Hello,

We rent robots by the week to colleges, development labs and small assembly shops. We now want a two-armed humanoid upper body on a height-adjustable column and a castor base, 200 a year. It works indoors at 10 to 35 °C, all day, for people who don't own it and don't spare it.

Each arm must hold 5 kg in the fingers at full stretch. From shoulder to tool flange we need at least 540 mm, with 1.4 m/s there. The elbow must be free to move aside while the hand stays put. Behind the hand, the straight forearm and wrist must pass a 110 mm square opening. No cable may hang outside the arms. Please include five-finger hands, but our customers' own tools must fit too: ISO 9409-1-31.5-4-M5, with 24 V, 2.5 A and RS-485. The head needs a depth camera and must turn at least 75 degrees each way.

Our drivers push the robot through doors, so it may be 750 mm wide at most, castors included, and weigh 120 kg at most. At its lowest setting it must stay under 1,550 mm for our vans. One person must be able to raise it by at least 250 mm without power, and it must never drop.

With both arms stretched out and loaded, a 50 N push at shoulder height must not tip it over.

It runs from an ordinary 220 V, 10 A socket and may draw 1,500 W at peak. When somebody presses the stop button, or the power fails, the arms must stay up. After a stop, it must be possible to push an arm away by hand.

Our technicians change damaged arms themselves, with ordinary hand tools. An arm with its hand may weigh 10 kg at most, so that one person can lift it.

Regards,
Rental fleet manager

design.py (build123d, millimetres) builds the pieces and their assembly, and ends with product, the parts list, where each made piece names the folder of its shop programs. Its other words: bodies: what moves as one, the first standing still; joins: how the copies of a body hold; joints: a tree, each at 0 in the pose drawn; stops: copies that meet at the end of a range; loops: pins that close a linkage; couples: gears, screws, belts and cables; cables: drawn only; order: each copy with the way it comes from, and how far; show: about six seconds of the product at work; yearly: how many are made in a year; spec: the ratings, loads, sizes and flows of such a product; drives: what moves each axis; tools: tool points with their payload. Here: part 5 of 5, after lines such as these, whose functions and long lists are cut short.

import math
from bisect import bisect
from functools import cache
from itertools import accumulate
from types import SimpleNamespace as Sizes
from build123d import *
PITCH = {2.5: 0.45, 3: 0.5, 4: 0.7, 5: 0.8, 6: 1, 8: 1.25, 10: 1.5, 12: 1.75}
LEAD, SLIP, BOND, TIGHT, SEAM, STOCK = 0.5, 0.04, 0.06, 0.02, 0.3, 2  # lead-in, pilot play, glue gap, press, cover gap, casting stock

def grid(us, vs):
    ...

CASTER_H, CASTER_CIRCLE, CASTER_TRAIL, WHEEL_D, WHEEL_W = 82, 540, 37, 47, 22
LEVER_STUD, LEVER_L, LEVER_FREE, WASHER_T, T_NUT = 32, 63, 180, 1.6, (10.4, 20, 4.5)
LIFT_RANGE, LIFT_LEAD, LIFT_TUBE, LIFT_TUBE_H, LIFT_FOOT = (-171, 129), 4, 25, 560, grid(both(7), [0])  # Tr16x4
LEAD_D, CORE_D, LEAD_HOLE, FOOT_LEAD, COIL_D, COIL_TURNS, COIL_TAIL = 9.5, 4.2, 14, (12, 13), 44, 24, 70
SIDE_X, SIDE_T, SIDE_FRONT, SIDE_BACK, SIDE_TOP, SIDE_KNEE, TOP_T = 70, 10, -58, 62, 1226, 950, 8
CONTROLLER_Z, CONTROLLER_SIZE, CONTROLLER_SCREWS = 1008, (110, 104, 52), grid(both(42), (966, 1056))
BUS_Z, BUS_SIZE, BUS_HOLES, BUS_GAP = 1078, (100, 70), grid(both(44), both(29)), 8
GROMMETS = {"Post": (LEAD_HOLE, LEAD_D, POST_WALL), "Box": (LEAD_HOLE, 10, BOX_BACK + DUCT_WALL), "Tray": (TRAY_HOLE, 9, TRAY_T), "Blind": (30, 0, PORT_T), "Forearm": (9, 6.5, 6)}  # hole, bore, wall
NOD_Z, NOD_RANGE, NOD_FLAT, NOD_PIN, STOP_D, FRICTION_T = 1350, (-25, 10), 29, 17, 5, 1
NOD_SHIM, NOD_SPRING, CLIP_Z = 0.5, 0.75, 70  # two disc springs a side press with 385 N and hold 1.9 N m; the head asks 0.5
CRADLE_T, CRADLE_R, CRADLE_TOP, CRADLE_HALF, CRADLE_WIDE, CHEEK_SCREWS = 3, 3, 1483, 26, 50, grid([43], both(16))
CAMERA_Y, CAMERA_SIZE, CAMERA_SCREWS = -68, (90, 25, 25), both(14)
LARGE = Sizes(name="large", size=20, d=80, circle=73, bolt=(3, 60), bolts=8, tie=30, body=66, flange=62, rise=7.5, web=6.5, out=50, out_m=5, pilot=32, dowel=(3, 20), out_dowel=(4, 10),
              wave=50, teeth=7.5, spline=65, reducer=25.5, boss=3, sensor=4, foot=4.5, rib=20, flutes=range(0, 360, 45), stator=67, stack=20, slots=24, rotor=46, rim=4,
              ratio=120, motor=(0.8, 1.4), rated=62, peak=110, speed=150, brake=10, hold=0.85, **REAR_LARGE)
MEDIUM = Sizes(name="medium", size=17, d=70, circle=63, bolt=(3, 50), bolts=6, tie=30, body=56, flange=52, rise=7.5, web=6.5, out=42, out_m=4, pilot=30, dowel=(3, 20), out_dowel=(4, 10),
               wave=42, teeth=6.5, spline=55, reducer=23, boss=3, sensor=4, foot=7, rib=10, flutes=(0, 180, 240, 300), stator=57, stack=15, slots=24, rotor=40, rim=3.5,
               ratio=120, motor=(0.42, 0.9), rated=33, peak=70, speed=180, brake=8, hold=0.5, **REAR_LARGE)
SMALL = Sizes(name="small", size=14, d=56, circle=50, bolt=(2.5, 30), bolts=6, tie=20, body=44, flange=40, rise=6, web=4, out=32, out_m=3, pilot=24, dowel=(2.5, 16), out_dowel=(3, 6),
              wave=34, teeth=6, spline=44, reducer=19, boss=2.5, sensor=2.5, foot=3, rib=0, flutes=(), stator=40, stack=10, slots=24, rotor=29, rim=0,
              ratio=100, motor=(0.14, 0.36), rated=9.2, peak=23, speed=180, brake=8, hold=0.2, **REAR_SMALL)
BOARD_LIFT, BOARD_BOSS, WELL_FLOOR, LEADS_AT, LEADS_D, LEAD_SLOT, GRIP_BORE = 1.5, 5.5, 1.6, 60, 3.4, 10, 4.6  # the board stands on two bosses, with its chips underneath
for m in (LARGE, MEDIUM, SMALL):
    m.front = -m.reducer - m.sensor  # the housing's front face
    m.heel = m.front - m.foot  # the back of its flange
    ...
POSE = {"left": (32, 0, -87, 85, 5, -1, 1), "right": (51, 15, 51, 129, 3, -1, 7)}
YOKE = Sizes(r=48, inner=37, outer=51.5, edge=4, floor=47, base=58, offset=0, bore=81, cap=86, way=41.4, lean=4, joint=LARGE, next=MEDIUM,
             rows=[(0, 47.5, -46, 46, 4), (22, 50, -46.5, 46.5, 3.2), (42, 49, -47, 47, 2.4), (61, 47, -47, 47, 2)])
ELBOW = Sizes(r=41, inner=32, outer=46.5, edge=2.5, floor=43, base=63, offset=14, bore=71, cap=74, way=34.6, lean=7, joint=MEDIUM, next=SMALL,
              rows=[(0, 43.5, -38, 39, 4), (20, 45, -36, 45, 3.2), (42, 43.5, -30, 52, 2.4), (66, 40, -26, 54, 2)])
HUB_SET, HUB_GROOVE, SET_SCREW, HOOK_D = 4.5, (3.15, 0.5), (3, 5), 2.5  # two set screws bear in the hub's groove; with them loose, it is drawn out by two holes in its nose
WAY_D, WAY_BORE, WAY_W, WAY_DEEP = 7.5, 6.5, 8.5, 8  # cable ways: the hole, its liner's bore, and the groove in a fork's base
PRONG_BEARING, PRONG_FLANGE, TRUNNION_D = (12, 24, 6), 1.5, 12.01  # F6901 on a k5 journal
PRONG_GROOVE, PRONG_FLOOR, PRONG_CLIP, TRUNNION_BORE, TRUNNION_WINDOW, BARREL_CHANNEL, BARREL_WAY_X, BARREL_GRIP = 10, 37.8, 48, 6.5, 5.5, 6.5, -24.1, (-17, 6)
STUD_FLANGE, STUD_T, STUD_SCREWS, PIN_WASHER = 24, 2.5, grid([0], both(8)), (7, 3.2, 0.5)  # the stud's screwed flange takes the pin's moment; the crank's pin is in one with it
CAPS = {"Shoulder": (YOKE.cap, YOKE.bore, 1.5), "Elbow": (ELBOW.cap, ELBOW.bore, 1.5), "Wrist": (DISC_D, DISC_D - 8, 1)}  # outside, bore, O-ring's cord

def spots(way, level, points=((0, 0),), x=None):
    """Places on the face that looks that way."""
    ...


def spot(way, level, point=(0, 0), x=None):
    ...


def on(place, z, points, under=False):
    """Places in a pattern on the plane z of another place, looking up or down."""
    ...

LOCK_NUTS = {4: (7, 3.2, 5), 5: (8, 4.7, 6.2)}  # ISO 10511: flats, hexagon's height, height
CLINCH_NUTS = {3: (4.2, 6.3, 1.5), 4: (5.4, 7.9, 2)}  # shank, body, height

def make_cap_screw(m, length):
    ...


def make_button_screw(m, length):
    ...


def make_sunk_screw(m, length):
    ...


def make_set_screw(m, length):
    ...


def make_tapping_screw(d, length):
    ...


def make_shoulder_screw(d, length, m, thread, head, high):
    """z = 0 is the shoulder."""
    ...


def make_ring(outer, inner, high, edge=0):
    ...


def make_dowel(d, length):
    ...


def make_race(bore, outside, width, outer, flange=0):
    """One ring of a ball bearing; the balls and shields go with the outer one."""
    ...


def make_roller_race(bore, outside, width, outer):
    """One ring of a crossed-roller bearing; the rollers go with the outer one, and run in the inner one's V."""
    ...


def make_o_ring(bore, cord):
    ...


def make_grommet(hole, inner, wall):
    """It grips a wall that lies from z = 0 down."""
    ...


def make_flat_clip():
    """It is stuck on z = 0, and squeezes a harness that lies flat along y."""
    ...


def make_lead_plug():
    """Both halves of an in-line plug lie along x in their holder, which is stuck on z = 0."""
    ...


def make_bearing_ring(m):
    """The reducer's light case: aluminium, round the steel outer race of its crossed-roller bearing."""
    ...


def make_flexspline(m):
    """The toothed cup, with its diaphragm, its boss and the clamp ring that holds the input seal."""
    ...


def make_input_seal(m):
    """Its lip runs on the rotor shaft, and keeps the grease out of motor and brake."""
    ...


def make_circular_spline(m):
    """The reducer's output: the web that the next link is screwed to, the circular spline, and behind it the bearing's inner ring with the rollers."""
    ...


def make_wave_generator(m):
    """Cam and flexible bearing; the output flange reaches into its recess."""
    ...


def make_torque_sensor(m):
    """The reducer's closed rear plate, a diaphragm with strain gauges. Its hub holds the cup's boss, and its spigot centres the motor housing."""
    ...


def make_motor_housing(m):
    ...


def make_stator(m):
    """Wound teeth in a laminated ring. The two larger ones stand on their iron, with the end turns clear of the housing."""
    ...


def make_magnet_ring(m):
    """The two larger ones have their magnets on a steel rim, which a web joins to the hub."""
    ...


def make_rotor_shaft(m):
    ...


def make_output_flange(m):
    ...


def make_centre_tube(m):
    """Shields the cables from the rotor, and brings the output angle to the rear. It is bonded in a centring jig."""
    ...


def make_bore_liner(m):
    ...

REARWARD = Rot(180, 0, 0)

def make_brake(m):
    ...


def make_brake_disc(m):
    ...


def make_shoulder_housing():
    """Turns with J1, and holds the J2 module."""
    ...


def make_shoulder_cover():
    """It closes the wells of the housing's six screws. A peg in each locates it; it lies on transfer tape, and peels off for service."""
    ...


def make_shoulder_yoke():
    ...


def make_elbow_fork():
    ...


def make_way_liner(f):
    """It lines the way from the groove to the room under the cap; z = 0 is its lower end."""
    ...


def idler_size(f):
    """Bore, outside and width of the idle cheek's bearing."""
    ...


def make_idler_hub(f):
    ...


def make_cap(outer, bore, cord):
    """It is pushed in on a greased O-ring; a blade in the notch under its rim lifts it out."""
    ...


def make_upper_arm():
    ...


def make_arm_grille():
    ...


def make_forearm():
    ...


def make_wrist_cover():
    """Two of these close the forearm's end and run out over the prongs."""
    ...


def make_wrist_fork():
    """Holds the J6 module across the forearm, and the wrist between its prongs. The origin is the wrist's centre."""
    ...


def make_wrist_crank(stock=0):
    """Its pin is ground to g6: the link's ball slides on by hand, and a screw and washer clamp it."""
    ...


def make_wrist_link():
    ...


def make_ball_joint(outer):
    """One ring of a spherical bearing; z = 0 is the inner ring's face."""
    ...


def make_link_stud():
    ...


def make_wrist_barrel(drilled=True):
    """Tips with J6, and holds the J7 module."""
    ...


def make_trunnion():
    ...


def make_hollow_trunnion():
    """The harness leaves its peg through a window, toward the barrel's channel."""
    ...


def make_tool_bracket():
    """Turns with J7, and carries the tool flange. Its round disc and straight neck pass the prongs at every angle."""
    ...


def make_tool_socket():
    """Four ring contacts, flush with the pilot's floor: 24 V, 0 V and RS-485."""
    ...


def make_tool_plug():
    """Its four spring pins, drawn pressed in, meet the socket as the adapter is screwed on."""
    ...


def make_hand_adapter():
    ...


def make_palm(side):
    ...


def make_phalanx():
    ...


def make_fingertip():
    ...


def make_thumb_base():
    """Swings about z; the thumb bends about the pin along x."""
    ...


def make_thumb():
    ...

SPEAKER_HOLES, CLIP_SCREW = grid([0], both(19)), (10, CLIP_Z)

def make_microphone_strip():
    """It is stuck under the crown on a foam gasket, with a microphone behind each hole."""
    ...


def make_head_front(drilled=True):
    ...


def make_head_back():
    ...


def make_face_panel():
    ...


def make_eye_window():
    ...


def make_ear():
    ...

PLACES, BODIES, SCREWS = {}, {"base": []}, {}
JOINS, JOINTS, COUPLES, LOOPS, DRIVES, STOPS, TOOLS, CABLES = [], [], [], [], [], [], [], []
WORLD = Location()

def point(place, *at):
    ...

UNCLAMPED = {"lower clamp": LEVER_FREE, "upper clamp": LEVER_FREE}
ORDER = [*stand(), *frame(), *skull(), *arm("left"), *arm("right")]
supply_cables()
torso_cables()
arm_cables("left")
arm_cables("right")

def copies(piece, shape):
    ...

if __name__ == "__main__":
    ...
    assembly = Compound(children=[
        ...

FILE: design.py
        *copies("Head pivot", make_shoulder_screw(8, FRICTION_T + CRADLE_T + NOD_SHIM + 2 * NOD_SPRING, 6, 9, 13, 3.1)),  # Head pivot
        *copies("Stop pin", make_ring(STOP_D, 0, 12, 0.5)),  # Stop pin
        *copies("Head front", make_head_front()),  # Head front
        *copies("Face panel", make_face_panel()),  # Face panel
        *copies("Eye window", make_eye_window()),  # Eye window
        *copies("Microphone strip", make_microphone_strip()),  # Microphone strip
        *copies("Head back", make_head_back()),  # Head back
        *copies("Ear", make_ear()),  # Ear
        *copies("Wrist barrel", make_wrist_barrel()),  # Wrist barrel
        *copies("Barrel grip", make_ring(BARREL_CHANNEL - BOND, GRIP_BORE, BARREL_GRIP[1], 0.2)),  # Barrel grip
        *copies("Tool bracket", make_tool_bracket()),  # Tool bracket
        *copies("Bracket liner", make_ring(5.2 - BOND, 3.8, 22)),  # Bracket liner
        *copies("Tool socket", make_tool_socket()),  # Tool socket
        *copies("Lead plug", make_lead_plug()),  # Lead plug
        *copies("Wrist cap", make_cap(*CAPS["Wrist"])),  # Wrist cap
        *copies("Wrist O-ring", make_o_ring(52, 1)),  # Wrist O-ring
        *copies("Wrist link", make_wrist_link()),  # Wrist link
        *copies("Link stud", make_link_stud()),  # Link stud
        *copies("Bearing GE6 inner", make_ball_joint(False)),  # Bearing GE6 inner
        *copies("Bearing GE6 outer", make_ball_joint(True)),  # Bearing GE6 outer
        *copies("Wrist fork", make_wrist_fork()),  # Wrist fork
        *copies("Harness clip", make_flat_clip()),  # Harness clip
        *copies("Wrist crank", make_wrist_crank()),  # Wrist crank
        *copies("Pin washer", make_ring(*PIN_WASHER)),  # Pin washer
        *copies("Bearing F6901 inner", make_race(*PRONG_BEARING, False)),  # Bearing F6901 inner
        *copies("Bearing F6901 outer", make_race(*PRONG_BEARING, True, PRONG_FLANGE)),  # Bearing F6901 outer
        *copies("Trunnion", make_trunnion()),  # Trunnion
        *copies("Hollow trunnion", make_hollow_trunnion()),  # Hollow trunnion
        *copies("Forearm", make_forearm()),  # Forearm
        *copies("Forearm grommet", make_grommet(*GROMMETS["Forearm"])),  # Forearm grommet
        *copies("Wrist cover", make_wrist_cover()),  # Wrist cover
        *copies("Elbow fork", make_elbow_fork()),  # Elbow fork
        *copies("Way liner", make_way_liner(ELBOW)),  # Way liner
        *copies("Upper arm", make_upper_arm()),  # Upper arm
        *copies("Arm grille", make_arm_grille()),  # Arm grille
        *copies("Motor housing medium", make_motor_housing(MEDIUM)),  # Motor housing medium
        *copies("Stator medium", make_stator(MEDIUM)),  # Stator medium
        *copies("Rotor shaft medium", make_rotor_shaft(MEDIUM)),  # Rotor shaft medium
        *copies("Magnet ring medium", make_magnet_ring(MEDIUM)),  # Magnet ring medium
        *copies("Torque sensor medium", make_torque_sensor(MEDIUM)),  # Torque sensor medium
        *copies("Bearing ring medium", make_bearing_ring(MEDIUM)),  # Bearing ring medium
        *copies("Flexspline medium", make_flexspline(MEDIUM)),  # Flexspline medium
        *copies("Input seal medium", make_input_seal(MEDIUM)),  # Input seal medium
        *copies("Circular spline medium", make_circular_spline(MEDIUM)),  # Circular spline medium
        *copies("Wave generator medium", make_wave_generator(MEDIUM)),  # Wave generator medium
        *copies("Output flange medium", make_output_flange(MEDIUM)),  # Output flange medium
        *copies("Centre tube medium", make_centre_tube(MEDIUM)),  # Centre tube medium
        *copies("Bore liner medium", make_bore_liner(MEDIUM)),  # Bore liner medium
        *copies("Brake medium", make_brake(MEDIUM)),  # Brake medium
        *copies("Brake disc medium", make_brake_disc(MEDIUM)),  # Brake disc medium
        *copies("Shoulder yoke", make_shoulder_yoke()),  # Shoulder yoke
        *copies("Yoke liner", make_way_liner(YOKE)),  # Yoke liner
        *copies("Elbow idler hub", make_idler_hub(ELBOW)),  # Elbow idler hub
        *copies("Bearing RAU6005 inner", make_roller_race(*idler_size(ELBOW), False)),  # Bearing RAU6005 inner
        *copies("Bearing RAU6005 outer", make_roller_race(*idler_size(ELBOW), True)),  # Bearing RAU6005 outer
        *copies("Elbow cap", make_cap(*CAPS["Elbow"])),  # Elbow cap
        *copies("Elbow O-ring", make_o_ring(68, 1.5)),  # Elbow O-ring
        *copies("Shoulder housing", make_shoulder_housing()),  # Shoulder housing
        *copies("Shoulder cover", make_shoulder_cover()),  # Shoulder cover
        *copies("Shoulder idler hub", make_idler_hub(YOKE)),  # Shoulder idler hub
        *copies("Bearing RAU7005 inner", make_roller_race(*idler_size(YOKE), False)),  # Bearing RAU7005 inner
        *copies("Bearing RAU7005 outer", make_roller_race(*idler_size(YOKE), True)),  # Bearing RAU7005 outer
        *copies("Shoulder cap", make_cap(*CAPS["Shoulder"])),  # Shoulder cap
        *copies("Shoulder O-ring", make_o_ring(78, 1.5)),  # Shoulder O-ring
        *copies("Hand adapter", make_hand_adapter()),  # Hand adapter
        *copies("Tool dowel", make_ring(5, 0, 10, 0.5)),  # Tool dowel
        *copies("Tool plug", make_tool_plug()),  # Tool plug
        *copies("Palm left", make_palm(1)),  # Palm left
        *copies("Phalanx left", make_phalanx()),  # Phalanx left
        *copies("Fingertip left", make_fingertip()),  # Fingertip left
        *copies("Thumb base left", make_thumb_base()),  # Thumb base left
        *copies("Thumb left", make_thumb()),  # Thumb left
        *copies("Palm right", make_palm(-1)),  # Palm right
        *copies("Phalanx right", make_phalanx()),  # Phalanx right
        *copies("Fingertip right", make_fingertip()),  # Fingertip right
        *copies("Thumb base right", make_thumb_base()),  # Thumb base right
        *copies("Thumb right", make_thumb()),  # Thumb right
        *copies("Dowel 2.5x16", make_dowel(2.5, 16)),  # Dowel 2.5x16
        *copies("Dowel 3x6", make_dowel(3, 6)),  # Dowel 3x6
        *copies("Dowel 3x20", make_dowel(3, 20)),  # Dowel 3x20
        *copies("Dowel 3x30", make_dowel(3, 30)),  # Dowel 3x30
        *copies("Dowel 4x12", make_dowel(4, 12)),  # Dowel 4x12
        *copies("Dowel 4x10", make_dowel(4, 10)),  # Dowel 4x10
        *copies("Cap screw M2.5x8", make_cap_screw(2.5, 8)),  # Cap screw M2.5x8
        *copies("Cap screw M2.5x12", make_cap_screw(2.5, 12)),  # Cap screw M2.5x12
        *copies("Cap screw M2.5x20", make_cap_screw(2.5, 20)),  # Cap screw M2.5x20
        *copies("Cap screw M2.5x30", make_cap_screw(2.5, 30)),  # Cap screw M2.5x30
        *copies("Tapping screw 2.9x9.5", make_tapping_screw(2.9, 9.5)),  # Tapping screw 2.9x9.5
        *copies("Button screw M3x5", make_button_screw(3, 5)),  # Button screw M3x5
        *copies("Set screw M3x5", make_set_screw(*SET_SCREW)),  # Set screw M3x5
        *copies("Button screw M3x6", make_button_screw(3, 6)),  # Button screw M3x6
        *copies("Sunk screw M3x6", make_sunk_screw(3, 6)),  # Sunk screw M3x6
        *copies("Cap screw M3x6", make_cap_screw(3, 6)),  # Cap screw M3x6
        *copies("Button screw M3x8", make_button_screw(3, 8)),  # Button screw M3x8
        *copies("Cap screw M3x8", make_cap_screw(3, 8)),  # Cap screw M3x8
        *copies("Sunk screw M3x8", make_sunk_screw(3, 8)),  # Sunk screw M3x8
        *copies("Cap screw M3x10", make_cap_screw(3, 10)),  # Cap screw M3x10
        *copies("Sunk screw M3x10", make_sunk_screw(3, 10)),  # Sunk screw M3x10
        *copies("Cap screw M3x30", make_cap_screw(3, 30)),  # Cap screw M3x30
        *copies("Cap screw M3x50", make_cap_screw(3, 50)),  # Cap screw M3x50
        *copies("Cap screw M3x60", make_cap_screw(3, 60)),  # Cap screw M3x60
        *copies("Cap screw M4x6", make_cap_screw(4, 6)),  # Cap screw M4x6
        *copies("Cap screw M4x8", make_cap_screw(4, 8)),  # Cap screw M4x8
        *copies("Cap screw M4x10", make_cap_screw(4, 10)),  # Cap screw M4x10
        *copies("Button screw M4x10", make_button_screw(4, 10)),  # Button screw M4x10
        *copies("Cap screw M4x12", make_cap_screw(4, 12)),  # Cap screw M4x12
        *copies("Button screw M4x12", make_button_screw(4, 12)),  # Button screw M4x12
        *copies("Cap screw M4x25", make_cap_screw(4, 25)),  # Cap screw M4x25
        *copies("Tapping screw 4.2x13", make_tapping_screw(4.2, 13)),  # Tapping screw 4.2x13
        *copies("Sunk screw M5x10", make_sunk_screw(5, 10)),  # Sunk screw M5x10
        *copies("Button screw M5x12", make_button_screw(5, 12)),  # Button screw M5x12
        *copies("Cap screw M5x12", make_cap_screw(5, 12)),  # Cap screw M5x12
        *copies("Cap screw M5x14", make_cap_screw(5, 14)),  # Cap screw M5x14
        *copies("Cap screw M5x16", make_cap_screw(5, 16)),  # Cap screw M5x16
        *copies("Cap screw M5x20", make_cap_screw(5, 20)),  # Cap screw M5x20
        *copies("Cap screw M5x35", make_cap_screw(5, 35)),  # Cap screw M5x35
        *copies("Cap screw M6x16", make_cap_screw(6, 16)),  # Cap screw M6x16
        *copies("Cap screw M6x20", make_cap_screw(6, 20)),  # Cap screw M6x20
        *copies("Cap screw M6x35", make_cap_screw(6, 35)),  # Cap screw M6x35
        *copies("Cap screw M8x40", make_cap_screw(8, 40)),  # Cap screw M8x40
    ])

# The arms' castings are hardened to T6 before they are milled, which their steps leave out
AL, CAST, SHEET, NYLON, PLASTIC, STEEL = "aluminium 6061-T6", "aluminium A356", "aluminium 5052-H32", "PA12", "PC-ABS V0", "alloy steel 42CrMo4"
SILVER, DARK, BLACK = "#dcdbe2 paint", "#34333b paint", "#16161a paint"
MADE = {
    "Base plate": ("mild steel S235", "#6d6a78 paint"), "Foot": ("aluminium 6063-T6", "#26252b paint"), "Post": ("aluminium 6063-T6", "aluminium"), "Column": ("aluminium 6063-T6", "#e8e8ec paint"),
    "Slide pad": ("acetal (POM)", "white plastic"), "Pad shim": ("stainless steel 304", "steel"), "Foot bracket": (AL, "#e8e8ec paint"), "Clamp plate": (AL, "#26252b paint"), "Waist flange": (AL, BLACK), "Box": (CAST, "#403c4c paint"), "Box lid": (SHEET, "#403c4c paint"),
    "Frame floor": (AL, "aluminium"), "Frame side": (AL, "aluminium"), "Frame top": (AL, "aluminium"), "Shoulder mount": ("aluminium 7075-T6", "aluminium"), "Collar": (SHEET, DARK),
    "Tray": (SHEET, "aluminium"), "Port plate": (SHEET, DARK), "Duct": (NYLON, "black plastic"), "Bus board": ("FR4", "green plastic"), "Light board": ("FR4", "green plastic"),
    "Front shell": (PLASTIC, SILVER), "Back shell": (PLASTIC, SILVER), "Chest panel": (PLASTIC, "#2c2b33 paint"), "Light guide": ("acrylic", "#bff7fa plastic"),
    "Neck mount": (AL, "aluminium"), "Neck cover": ("acetal (POM)", "#16161a plastic"), "Neck post": (AL, BLACK), "Head cheek": (SHEET, "aluminium"), "Head plate": (SHEET, "aluminium"), "Friction washer": ("phosphor bronze", "bronze"),
    "Head front": (PLASTIC, SILVER), "Head back": (PLASTIC, SILVER), "Face panel": (PLASTIC, "#0c0b14 paint"), "Eye window": ("acrylic", "#0a0a0c plastic"), "Ear": (PLASTIC, SILVER),
    "Shoulder housing": (AL, BLACK), "Shoulder cover": (NYLON, "black plastic"), "Shoulder yoke": (CAST, SILVER), "Shoulder cap": (AL, SILVER), "Upper arm": (CAST, SILVER), "Arm grille": (NYLON, DARK),
    "Elbow fork": (CAST, DARK), "Elbow cap": (AL, DARK), "Forearm": (CAST, SILVER), "Wrist cover": (PLASTIC, SILVER), "Wrist fork": ("aluminium 7075-T6", DARK), "Wrist crank": (STEEL, "blackened steel"),
    "Shoulder idler hub": (AL, "aluminium"), "Elbow idler hub": (AL, "aluminium"),
    "Wrist link": (STEEL, "blackened steel"), "Link stud": (STEEL, "blackened steel"), "Wrist barrel": (AL, DARK), "Trunnion": (STEEL, "blackened steel"),
    "Hollow trunnion": (STEEL, "blackened steel"), "Tool bracket": ("aluminium 7075-T6", DARK), "Wrist cap": (AL, DARK), "Hand adapter": (AL, "aluminium"),
}


def bought(name, finish, grams, material="steel", threads=()):
    return {"bought": name, "finish": finish, "material": material, "grams": grams, **({"threads": list(threads)} if threads else {})}


def threads(places, m, depth, male=False, pitch=None):
    return [{"male": male, "d": m, "pitch": pitch or PITCH[m], "from": point(p, 0, 0, 0), "to": point(p, 0, 0, -depth)} for p in places]


CASTER, LIFT = "levelling caster 60 size, M12 stem, 250 kg", "hand-crank linear actuator with load brake and guard tube: bevel gearbox 1:1 and lead screw Tr16x4, 300 stroke, 1200 N"
BOUGHT = {
    "Caster plate": bought(CASTER, "black paint", 160, threads=threads([spot("+z", CASTER_H + 15)], 12, 15, True)), "Caster body": bought(CASTER, "black paint", 560, "aluminium"),
    "Caster wheel": bought(CASTER, "black plastic", 45, "PA6"),
    "Lift gearbox": bought(LIFT, "zinc steel", 350), "Lift crank": bought(LIFT, "black paint", 170), "Lift screw": bought(LIFT, "steel", 560),
    "Lift tube": bought(LIFT, "zinc steel", 700, threads=threads(spots("-z", 0, LIFT_FOOT), 5, 12)),
    "Clamp lever": bought(f"adjustable clamp lever {LEVER_L} mm with stud M6 x {LEVER_STUD}", "black paint", 65, "zinc", threads([WORLD], 6, LEVER_STUD, True)), "Clamp washer": {"bought": "ISO7089 M6"},
    "T-nut": bought("slide-in T-slot nut M6, slot 6", "zinc steel", 6, threads=threads([WORLD], 6, T_NUT[2])),
    "Power supply": bought("enclosed power supply 220 V to 48 V 31 A, 1500 W, with fan, thermal and short-circuit cut-out", "aluminium", 1600, "aluminium"),
    "Mains inlet": bought("IEC 60320 C14 inlet 250 V 10 A with fuse, filter and two-pole rocker switch", "white plastic", 60, "PA6 V0"),
    "Earth tag": bought("ring terminal M4", "brass", 0.3, "brass"), "Lock washer": bought("toothed lock washer DIN 6798 M4", "zinc steel", 0.1),
    "Earth stud": {"bought": "STUD M4x10", "finish": "#403c4c paint"}, "Earth nut": {"bought": "ISO4032 M4"},
    "Breather": bought("snap-in vent plug, 12 mm", "white plastic", 2, "PA6"), "Gland": {"bought": "GLAND M16"}, "Cable clip": bought("P-clip cable clamp, 7 mm", "black plastic", 0.5, "PA6"),
    **{f"{name} grommet": bought(f"rubber grommet, hole {hole}, bore {bore}, wall {wall}", "black rubber", 1.5, "rubber") for name, (hole, bore, wall) in GROMMETS.items()},
    **{f"{name} liner": bought(f"nylon cable bush, {size} mm, cut to length", "black plastic", 0.3, "PA6") for name, size in (("Waist", LEAD_D + 2), ("Way", WAY_D), ("Yoke", WAY_D), ("Bracket", 5.2))},
    **{f"{name} O-ring": {"bought": f"ORING {bore - 2 * cord:g}x{cord:g}"} for name, (_, bore, cord) in CAPS.items()},
    "Barrel grip": bought(f"split rubber cable sleeve, {BARREL_CHANNEL} mm, bore {GRIP_BORE}", "black rubber", 0.1, "rubber"), "Harness clip": bought("self-adhesive flat cable clamp, 8 x 2", "black plastic", 0.2, "PA6"),
    "Lead plug": bought("keyed micro-circular in-line plug pair, 4 mm, 4 poles, 3 A, in a self-adhesive holder", "black plastic", 1, "PBT-GF30"),
    "USB plug": bought("keyed nano-circular in-line plug pair, 4 mm, 11 poles, for USB 3.0, in a self-adhesive holder", "black plastic", 1, "PBT-GF30"), "Pin washer": {"bought": "ISO7089 M3"},
    **{f"Lock nut M{m}": {"bought": f"ISO10511 M{m}"} for m in LOCK_NUTS}, **{f"Clinch nut M{m}": {"bought": f"CLINCH M{m}"} for m in CLINCH_NUTS},
    "Controller": bought("motion controller 24 V 30 W; rear: 3 Ethernet, HDMI, 2 USB 3.0; top: 3 EtherCAT, 2 USB 3.0, 2 RS-485, 3 inputs",
                         "black paint", 850, "aluminium", threads(spots("+y", SIDE_BACK, CONTROLLER_SCREWS), 3, 8)),
    "Stop relay": bought("two-channel safety relay 24 V with feedback loop and manual reset: 1 signal contact; delayed by 0.5 s, 4 safety contacts 6 A and 1 break contact", "yellow plastic", 180, "PA6 V0"),
    "Contactor": bought("two-pole DC contactor 48 V 40 A with mirror contact, coil 24 V with a pick-up delay of 1 s", "grey plastic", 220, "PA6 V0"),
    "Converter": bought("DC converter 48 V to 24 V 10 A", "aluminium", 160, "aluminium"), "Brake resistor": bought("aluminium-clad braking resistor 10 ohm 50 W, 300 W for 2 s, with thermal cut-out", "#b8923a paint", 70, "aluminium"),
    "Stop socket": bought("M12 panel socket, 8 poles, for the emergency stop", "zinc steel", 18, threads=threads([WORLD], 12, 14, True, 1.5)),
    "Release button": bought("momentary push button, 12 mm, 24 V 2 A", "yellow plastic", 6, "PA6", threads([WORLD], 12, 14, True, 1)), "Button nut": {"bought": "ISO4035 M12x1"},
    "Socket nut": {"bought": "ISO4035 M12x1.5"}, "Standoff": {"bought": f"STANDOFF M3x{BUS_GAP}"},
    "Fan": bought("fan 60 x 15, 24 V 2 W", "black plastic", 35, "PBT-GF30"),
    "Camera": bought("time-of-flight camera, USB 3.0, 5 V 3 W", "black paint", 110, "aluminium", threads(spots("+z", 0, grid(CAMERA_SCREWS, [0])), 3, 6)),
    "Voice module": bought("voice module with loudspeaker and microphone input, USB, 5 V 3 W", "black plastic", 60, "ABS", threads(spots("+z", 0, SPEAKER_HOLES), 3, 6)),
    "Microphone strip": bought("flexible strip of four MEMS microphones on a self-adhesive gasket, 3.3 V", "black plastic", 1.5, "FR4"),
    "Head pivot": bought("low-head shoulder screw 8 x 6, M6 x 9", "blackened steel", 7, threads=threads([WORLD], 6, 9, True)), "Stop pin": {"bought": "ISO2338 5x12"}, "Tool dowel": {"bought": "ISO2338 5x10"},
    "Disc spring": bought("disc spring washer DIN 2093 B16, 16 x 8.2 x 0.6, 1.05 high when free", "blackened steel", 0.7, "spring steel"), "Pivot shim": bought("shim washer DIN 988 8 x 14 x 0.5", "steel", 0.4),
    **{f"Bearing {kind} {ring}": bought(f"thin-section ball bearing {kind}-2RS, {sizes}", "steel", grams) for kind, sizes, pair in (("6704", "20 x 27 x 4", (2, 4)), ("6702", "15 x 21 x 4", (1.3, 2.4)),
       ("F6901", "flanged, 12 x 24 x 6", (3.5, 8)))
       for ring, grams in zip(("inner", "outer"), pair)},
    **{f"Bearing {kind} {ring}": bought(name, "steel", grams) for kind, name, pair in (("RAU7005", "slim crossed-roller bearing RAU7005, 70 x 81 x 5", (13, 24)),
       ("RAU6005", "slim crossed-roller bearing RAU6005, 60 x 71 x 5", (11, 21)), ("GE6", "spherical bearing GE6, 6 x 14 x 6, PTFE-lined and preloaded, 9 kN static", (1.6, 2.4)))
       for ring, grams in zip(("inner", "outer"), pair)},
    "Tool socket": bought("four-pole ring-contact socket, 24 V 3 A", "black plastic", 1, "PBT-GF30"), "Tool plug": bought("four-pole spring-pin plug, 24 V 3 A", "black plastic", 2, "PBT-GF30"),
}
SCREWS["Button screw M5x12"]["finish"], SCREWS["Sunk screw M3x10"]["finish"] = "zinc steel", SILVER
for side in POSE:
    name = f"{side} five-finger hand, six servo motors with lead screw and finger linkage, 24 V 2 A, RS-485"
    BOUGHT |= {f"Palm {side}": bought(name, "#ececf0 paint", 470, "aluminium"), **{f"{part} {side}": bought(name, "#1c1b20 plastic", grams, "PA6") for part, grams in (("Phalanx", 18), ("Fingertip", 12), ("Thumb base", 30), ("Thumb", 40))}}

# Grams of bearing ring, circular spline, wave generator, sensor, stator, magnet ring, brake, brake disc and flexspline
for m, grams in ((LARGE, (160, 260, 70, 52, 205, 84, 90, 14, 34)), (MEDIUM, (126, 168, 40, 38, 105, 48, 72, 12, 28)), (SMALL, (69, 70, 25, 14, 37, 18, 40, 7, 20))):
    n, reducer = m.name, f"strain wave reducer size {m.size}, {m.ratio}:1, hollow, with a full-length cup, crossed-roller bearing, lip seals on input and output, and torque sensor"
    motor, brake = f"frameless motor {m.stator} x {m.stack}, 48 V, {m.motor[0]} N m, {m.motor[1]} at peak", f"spring-applied brake 24 V {m.hold} N m"
    MADE |= {f"Motor housing {n}": (AL, "aluminium"), f"Rotor shaft {n}": (STEEL, "steel"), f"Output flange {n}": ("aluminium 7075-T6", "aluminium"), f"Centre tube {n}": (AL, "aluminium")}
    BOUGHT |= {f"Bearing ring {n}": bought(reducer, "aluminium", grams[0], "aluminium"), f"Wave generator {n}": bought(reducer, "steel", grams[2]),
               f"Flexspline {n}": bought(reducer, "steel", grams[8]), f"Input seal {n}": bought(reducer, "black rubber", 2, "rubber"),
               f"Circular spline {n}": bought(reducer, "steel", grams[1], threads=threads(spots("+z", m.rise, m.output), m.out_m, m.web)),
               f"Torque sensor {n}": bought(reducer, "aluminium", grams[3], "aluminium"), f"Bore liner {n}": bought(f"nylon cable bush, {m.way} mm, cut to length", "black plastic", 1, "PA6"),
               f"Stator {n}": bought(motor, "copper", grams[4]), f"Magnet ring {n}": bought(motor, "steel", grams[5]), f"Brake disc {n}": bought(brake, "steel", grams[7]),
               f"Brake {n}": bought(brake, "zinc steel", grams[6], threads=threads(on(REARWARD, -m.brake, m.kit_screws, True), 2.5, 6))}
for m, grams in ((LARGE, (10, 4)), (SMALL, (5, 2))):
    r, encoder = m.rear, f"dual magnetic absolute encoder, ring {m.ring}, 19 bit"
    MADE |= {f"Drive board {r}": ("FR4", "green plastic"), f"Rear cover {r}": (PLASTIC, "#3b3a48 plastic")}
    BOUGHT |= {f"Lead grip {r}": bought(f"split strain-relief grommet, hole {m.way + 1}, bore {GRIP_BORE}", "black rubber", 0.4, "rubber"),
               f"Preload spring {r}": bought(f"wave spring washer for a {m.bearing} mm bearing, 1.2 high when free", "steel", 0.3, "spring steel"),
               f"Encoder reader {r}": bought(encoder, "green plastic", grams[0], "FR4"), **{f"{ring} encoder ring {r}": bought(encoder, "steel", grams[1]) for ring in ("Motor", "Output")}}


def pose(side, *angles):
    return {f"{side} J{k + 1}": angle - POSE[side][k] for k, angle in enumerate(angles)}


def grip(side, opening):
    return {**{f"{side} {finger}": -opening for finger in ("index", "middle", "ring", "little")}, f"{side} thumb": opening / 2}


product = {
    "name": "Dual-arm humanoid upper body on a column",
    "yearly": 200,
    "pieces": {**{name: {"folder": name.lower().replace(" ", "_"), "material": material, "finish": finish} for name, (material, finish) in MADE.items()}, **BOUGHT, **SCREWS},
    "bodies": BODIES, "joins": JOINS, "joints": JOINTS, "stops": STOPS, "loops": LOOPS, "couples": COUPLES, "drives": DRIVES, "tools": TOOLS, "order": ORDER,
    # Rails. Mains 220 V 10 A: fused inlet to the supply; the box and its lid each have an earth wire. 48 V 31 A: supply, spiral cord (2 x 4 mm2), bus board.
    # DRIVES 48 V: through the contactor; it feeds only the motors' bridges. The stop relay precharges it through 100 ohm, 1 s before the contactor picks up, and on dropping
    # out discharges it through another 100 ohm, to under 5 V in 0.5 s. The controller keeps each arm under its fuse of 12 A, two shoulder joints at rated torque and
    # speed; the neck has 3 A. A comparator switches the brake resistor on at 53 V and off at 51 V.
    # 24 V 10 A: converter; it feeds the controller, stop relay, fans and light (1 A), and the three rails below, into which no motor can feed back.
    # LOGIC 24 V, always on: every drive's controller, encoders and EtherCAT (3.3 V); 0.3 A an arm. SAFE 24 V, through the stop relay: every drive's brake coil and gate
    # driver (12 V). Brakes are opened in turn with 0.2 A, and held at half their voltage: 0.45 A an arm, 0.6 at most. Each arm and the neck has a fuse of 1 A on both
    # rails, which its bus plugs bear. TOOLS 24 V, through the stop relay: 2.5 A and a fuse of 3 A for each wrist.
    # Each joint's board drives its motor (13, 9 and 3.5 A at peak; three red leads of 1 mm2, 0.2 on the small ones) and its brake (24 V; two blue), and reads its
    # two encoders, its torque sensor (grey) and the DRIVES voltage. From the bus board to J1, and on from board to board, run DRIVES and 0 V (each three cores of 0.5 mm2
    # on contacts of 6.5 A; two from J4 on) and the bus lead (EtherCAT, LOGIC and SAFE); the neck has its own. The tool lead (TOOLS, 0 V, RS-485) ends in the tool flange's socket.
    # Camera and voice module hang on the controller's inner USB sockets, and the microphones on the voice module (3.3 V, 0 V, data). The stop button, which stands apart, plugs into the
    # socket in the back (yellow cable). Its relay tells the controller at once, which brings the arms to rest; 0.5 s later it cuts SAFE, so that all gates fall and all
    # brakes close, cuts TOOLS and the precharge, and drops the contactor, whose mirror contact it watches. While one of the two buttons in the back (a red and a yellow lead each) is
    # held, it feeds its own arm's SAFE: with DRIVES dead, the boards open the brakes and short the windings, so that the arm can be moved by hand and sinks only slowly.
    "cables": CABLES,
    "show": [
        {"move": UNCLAMPED, "seconds": 0.3},
        {"move": {**pose("right", 75, 35, 35, 105, 0, 0, 0), **pose("left", 32, 0, -87, 75, 0, 0, 0), "crank": 3 * 360, "head pitch": -6}, "seconds": 0.8},
        {"move": {**pose("left", 30, 15, -10, 60, 0, 0, 0), "crank": 6 * 360, "head pitch": -18}, "seconds": 0.8},
        {"move": dict.fromkeys(UNCLAMPED, 0), "seconds": 0.3},
        {"move": {**pose("left", 40, 35, 10, 35, -70, 25, -20), **grip("left", 75), "left thumb swing": 20, "head yaw": 45, **pose("right", 10, 15, 0, 50, 0, 0, 0)}, "seconds": 1.1},
        {"move": {**grip("left", 25), "left thumb swing": -25}, "seconds": 0.5},
        {"move": {**pose("left", 70, 60, -20, 70, 60, -30, 25), "head yaw": 20, **pose("right", 50, 65, 20, 80, 60, 30, -25), **grip("right", 80)}, "seconds": 1.3},
        {"move": {**pose("left", 55, 12, -38, 60, 0, 10, 0), **pose("right", 55, 12, 38, 60, 0, 10, 0), "head yaw": 0}, "seconds": 1.2},
        {"move": {**grip("right", 25), **grip("left", 75)}, "seconds": 0.6},
    ],
    # 32 kg without the base, two hands of 0.66 kg, and an estimated 67 kg for the steel base, casters, post, foot and box
    "spec": {"grams": 100000, "volts": 220, "watts": 1500},
}
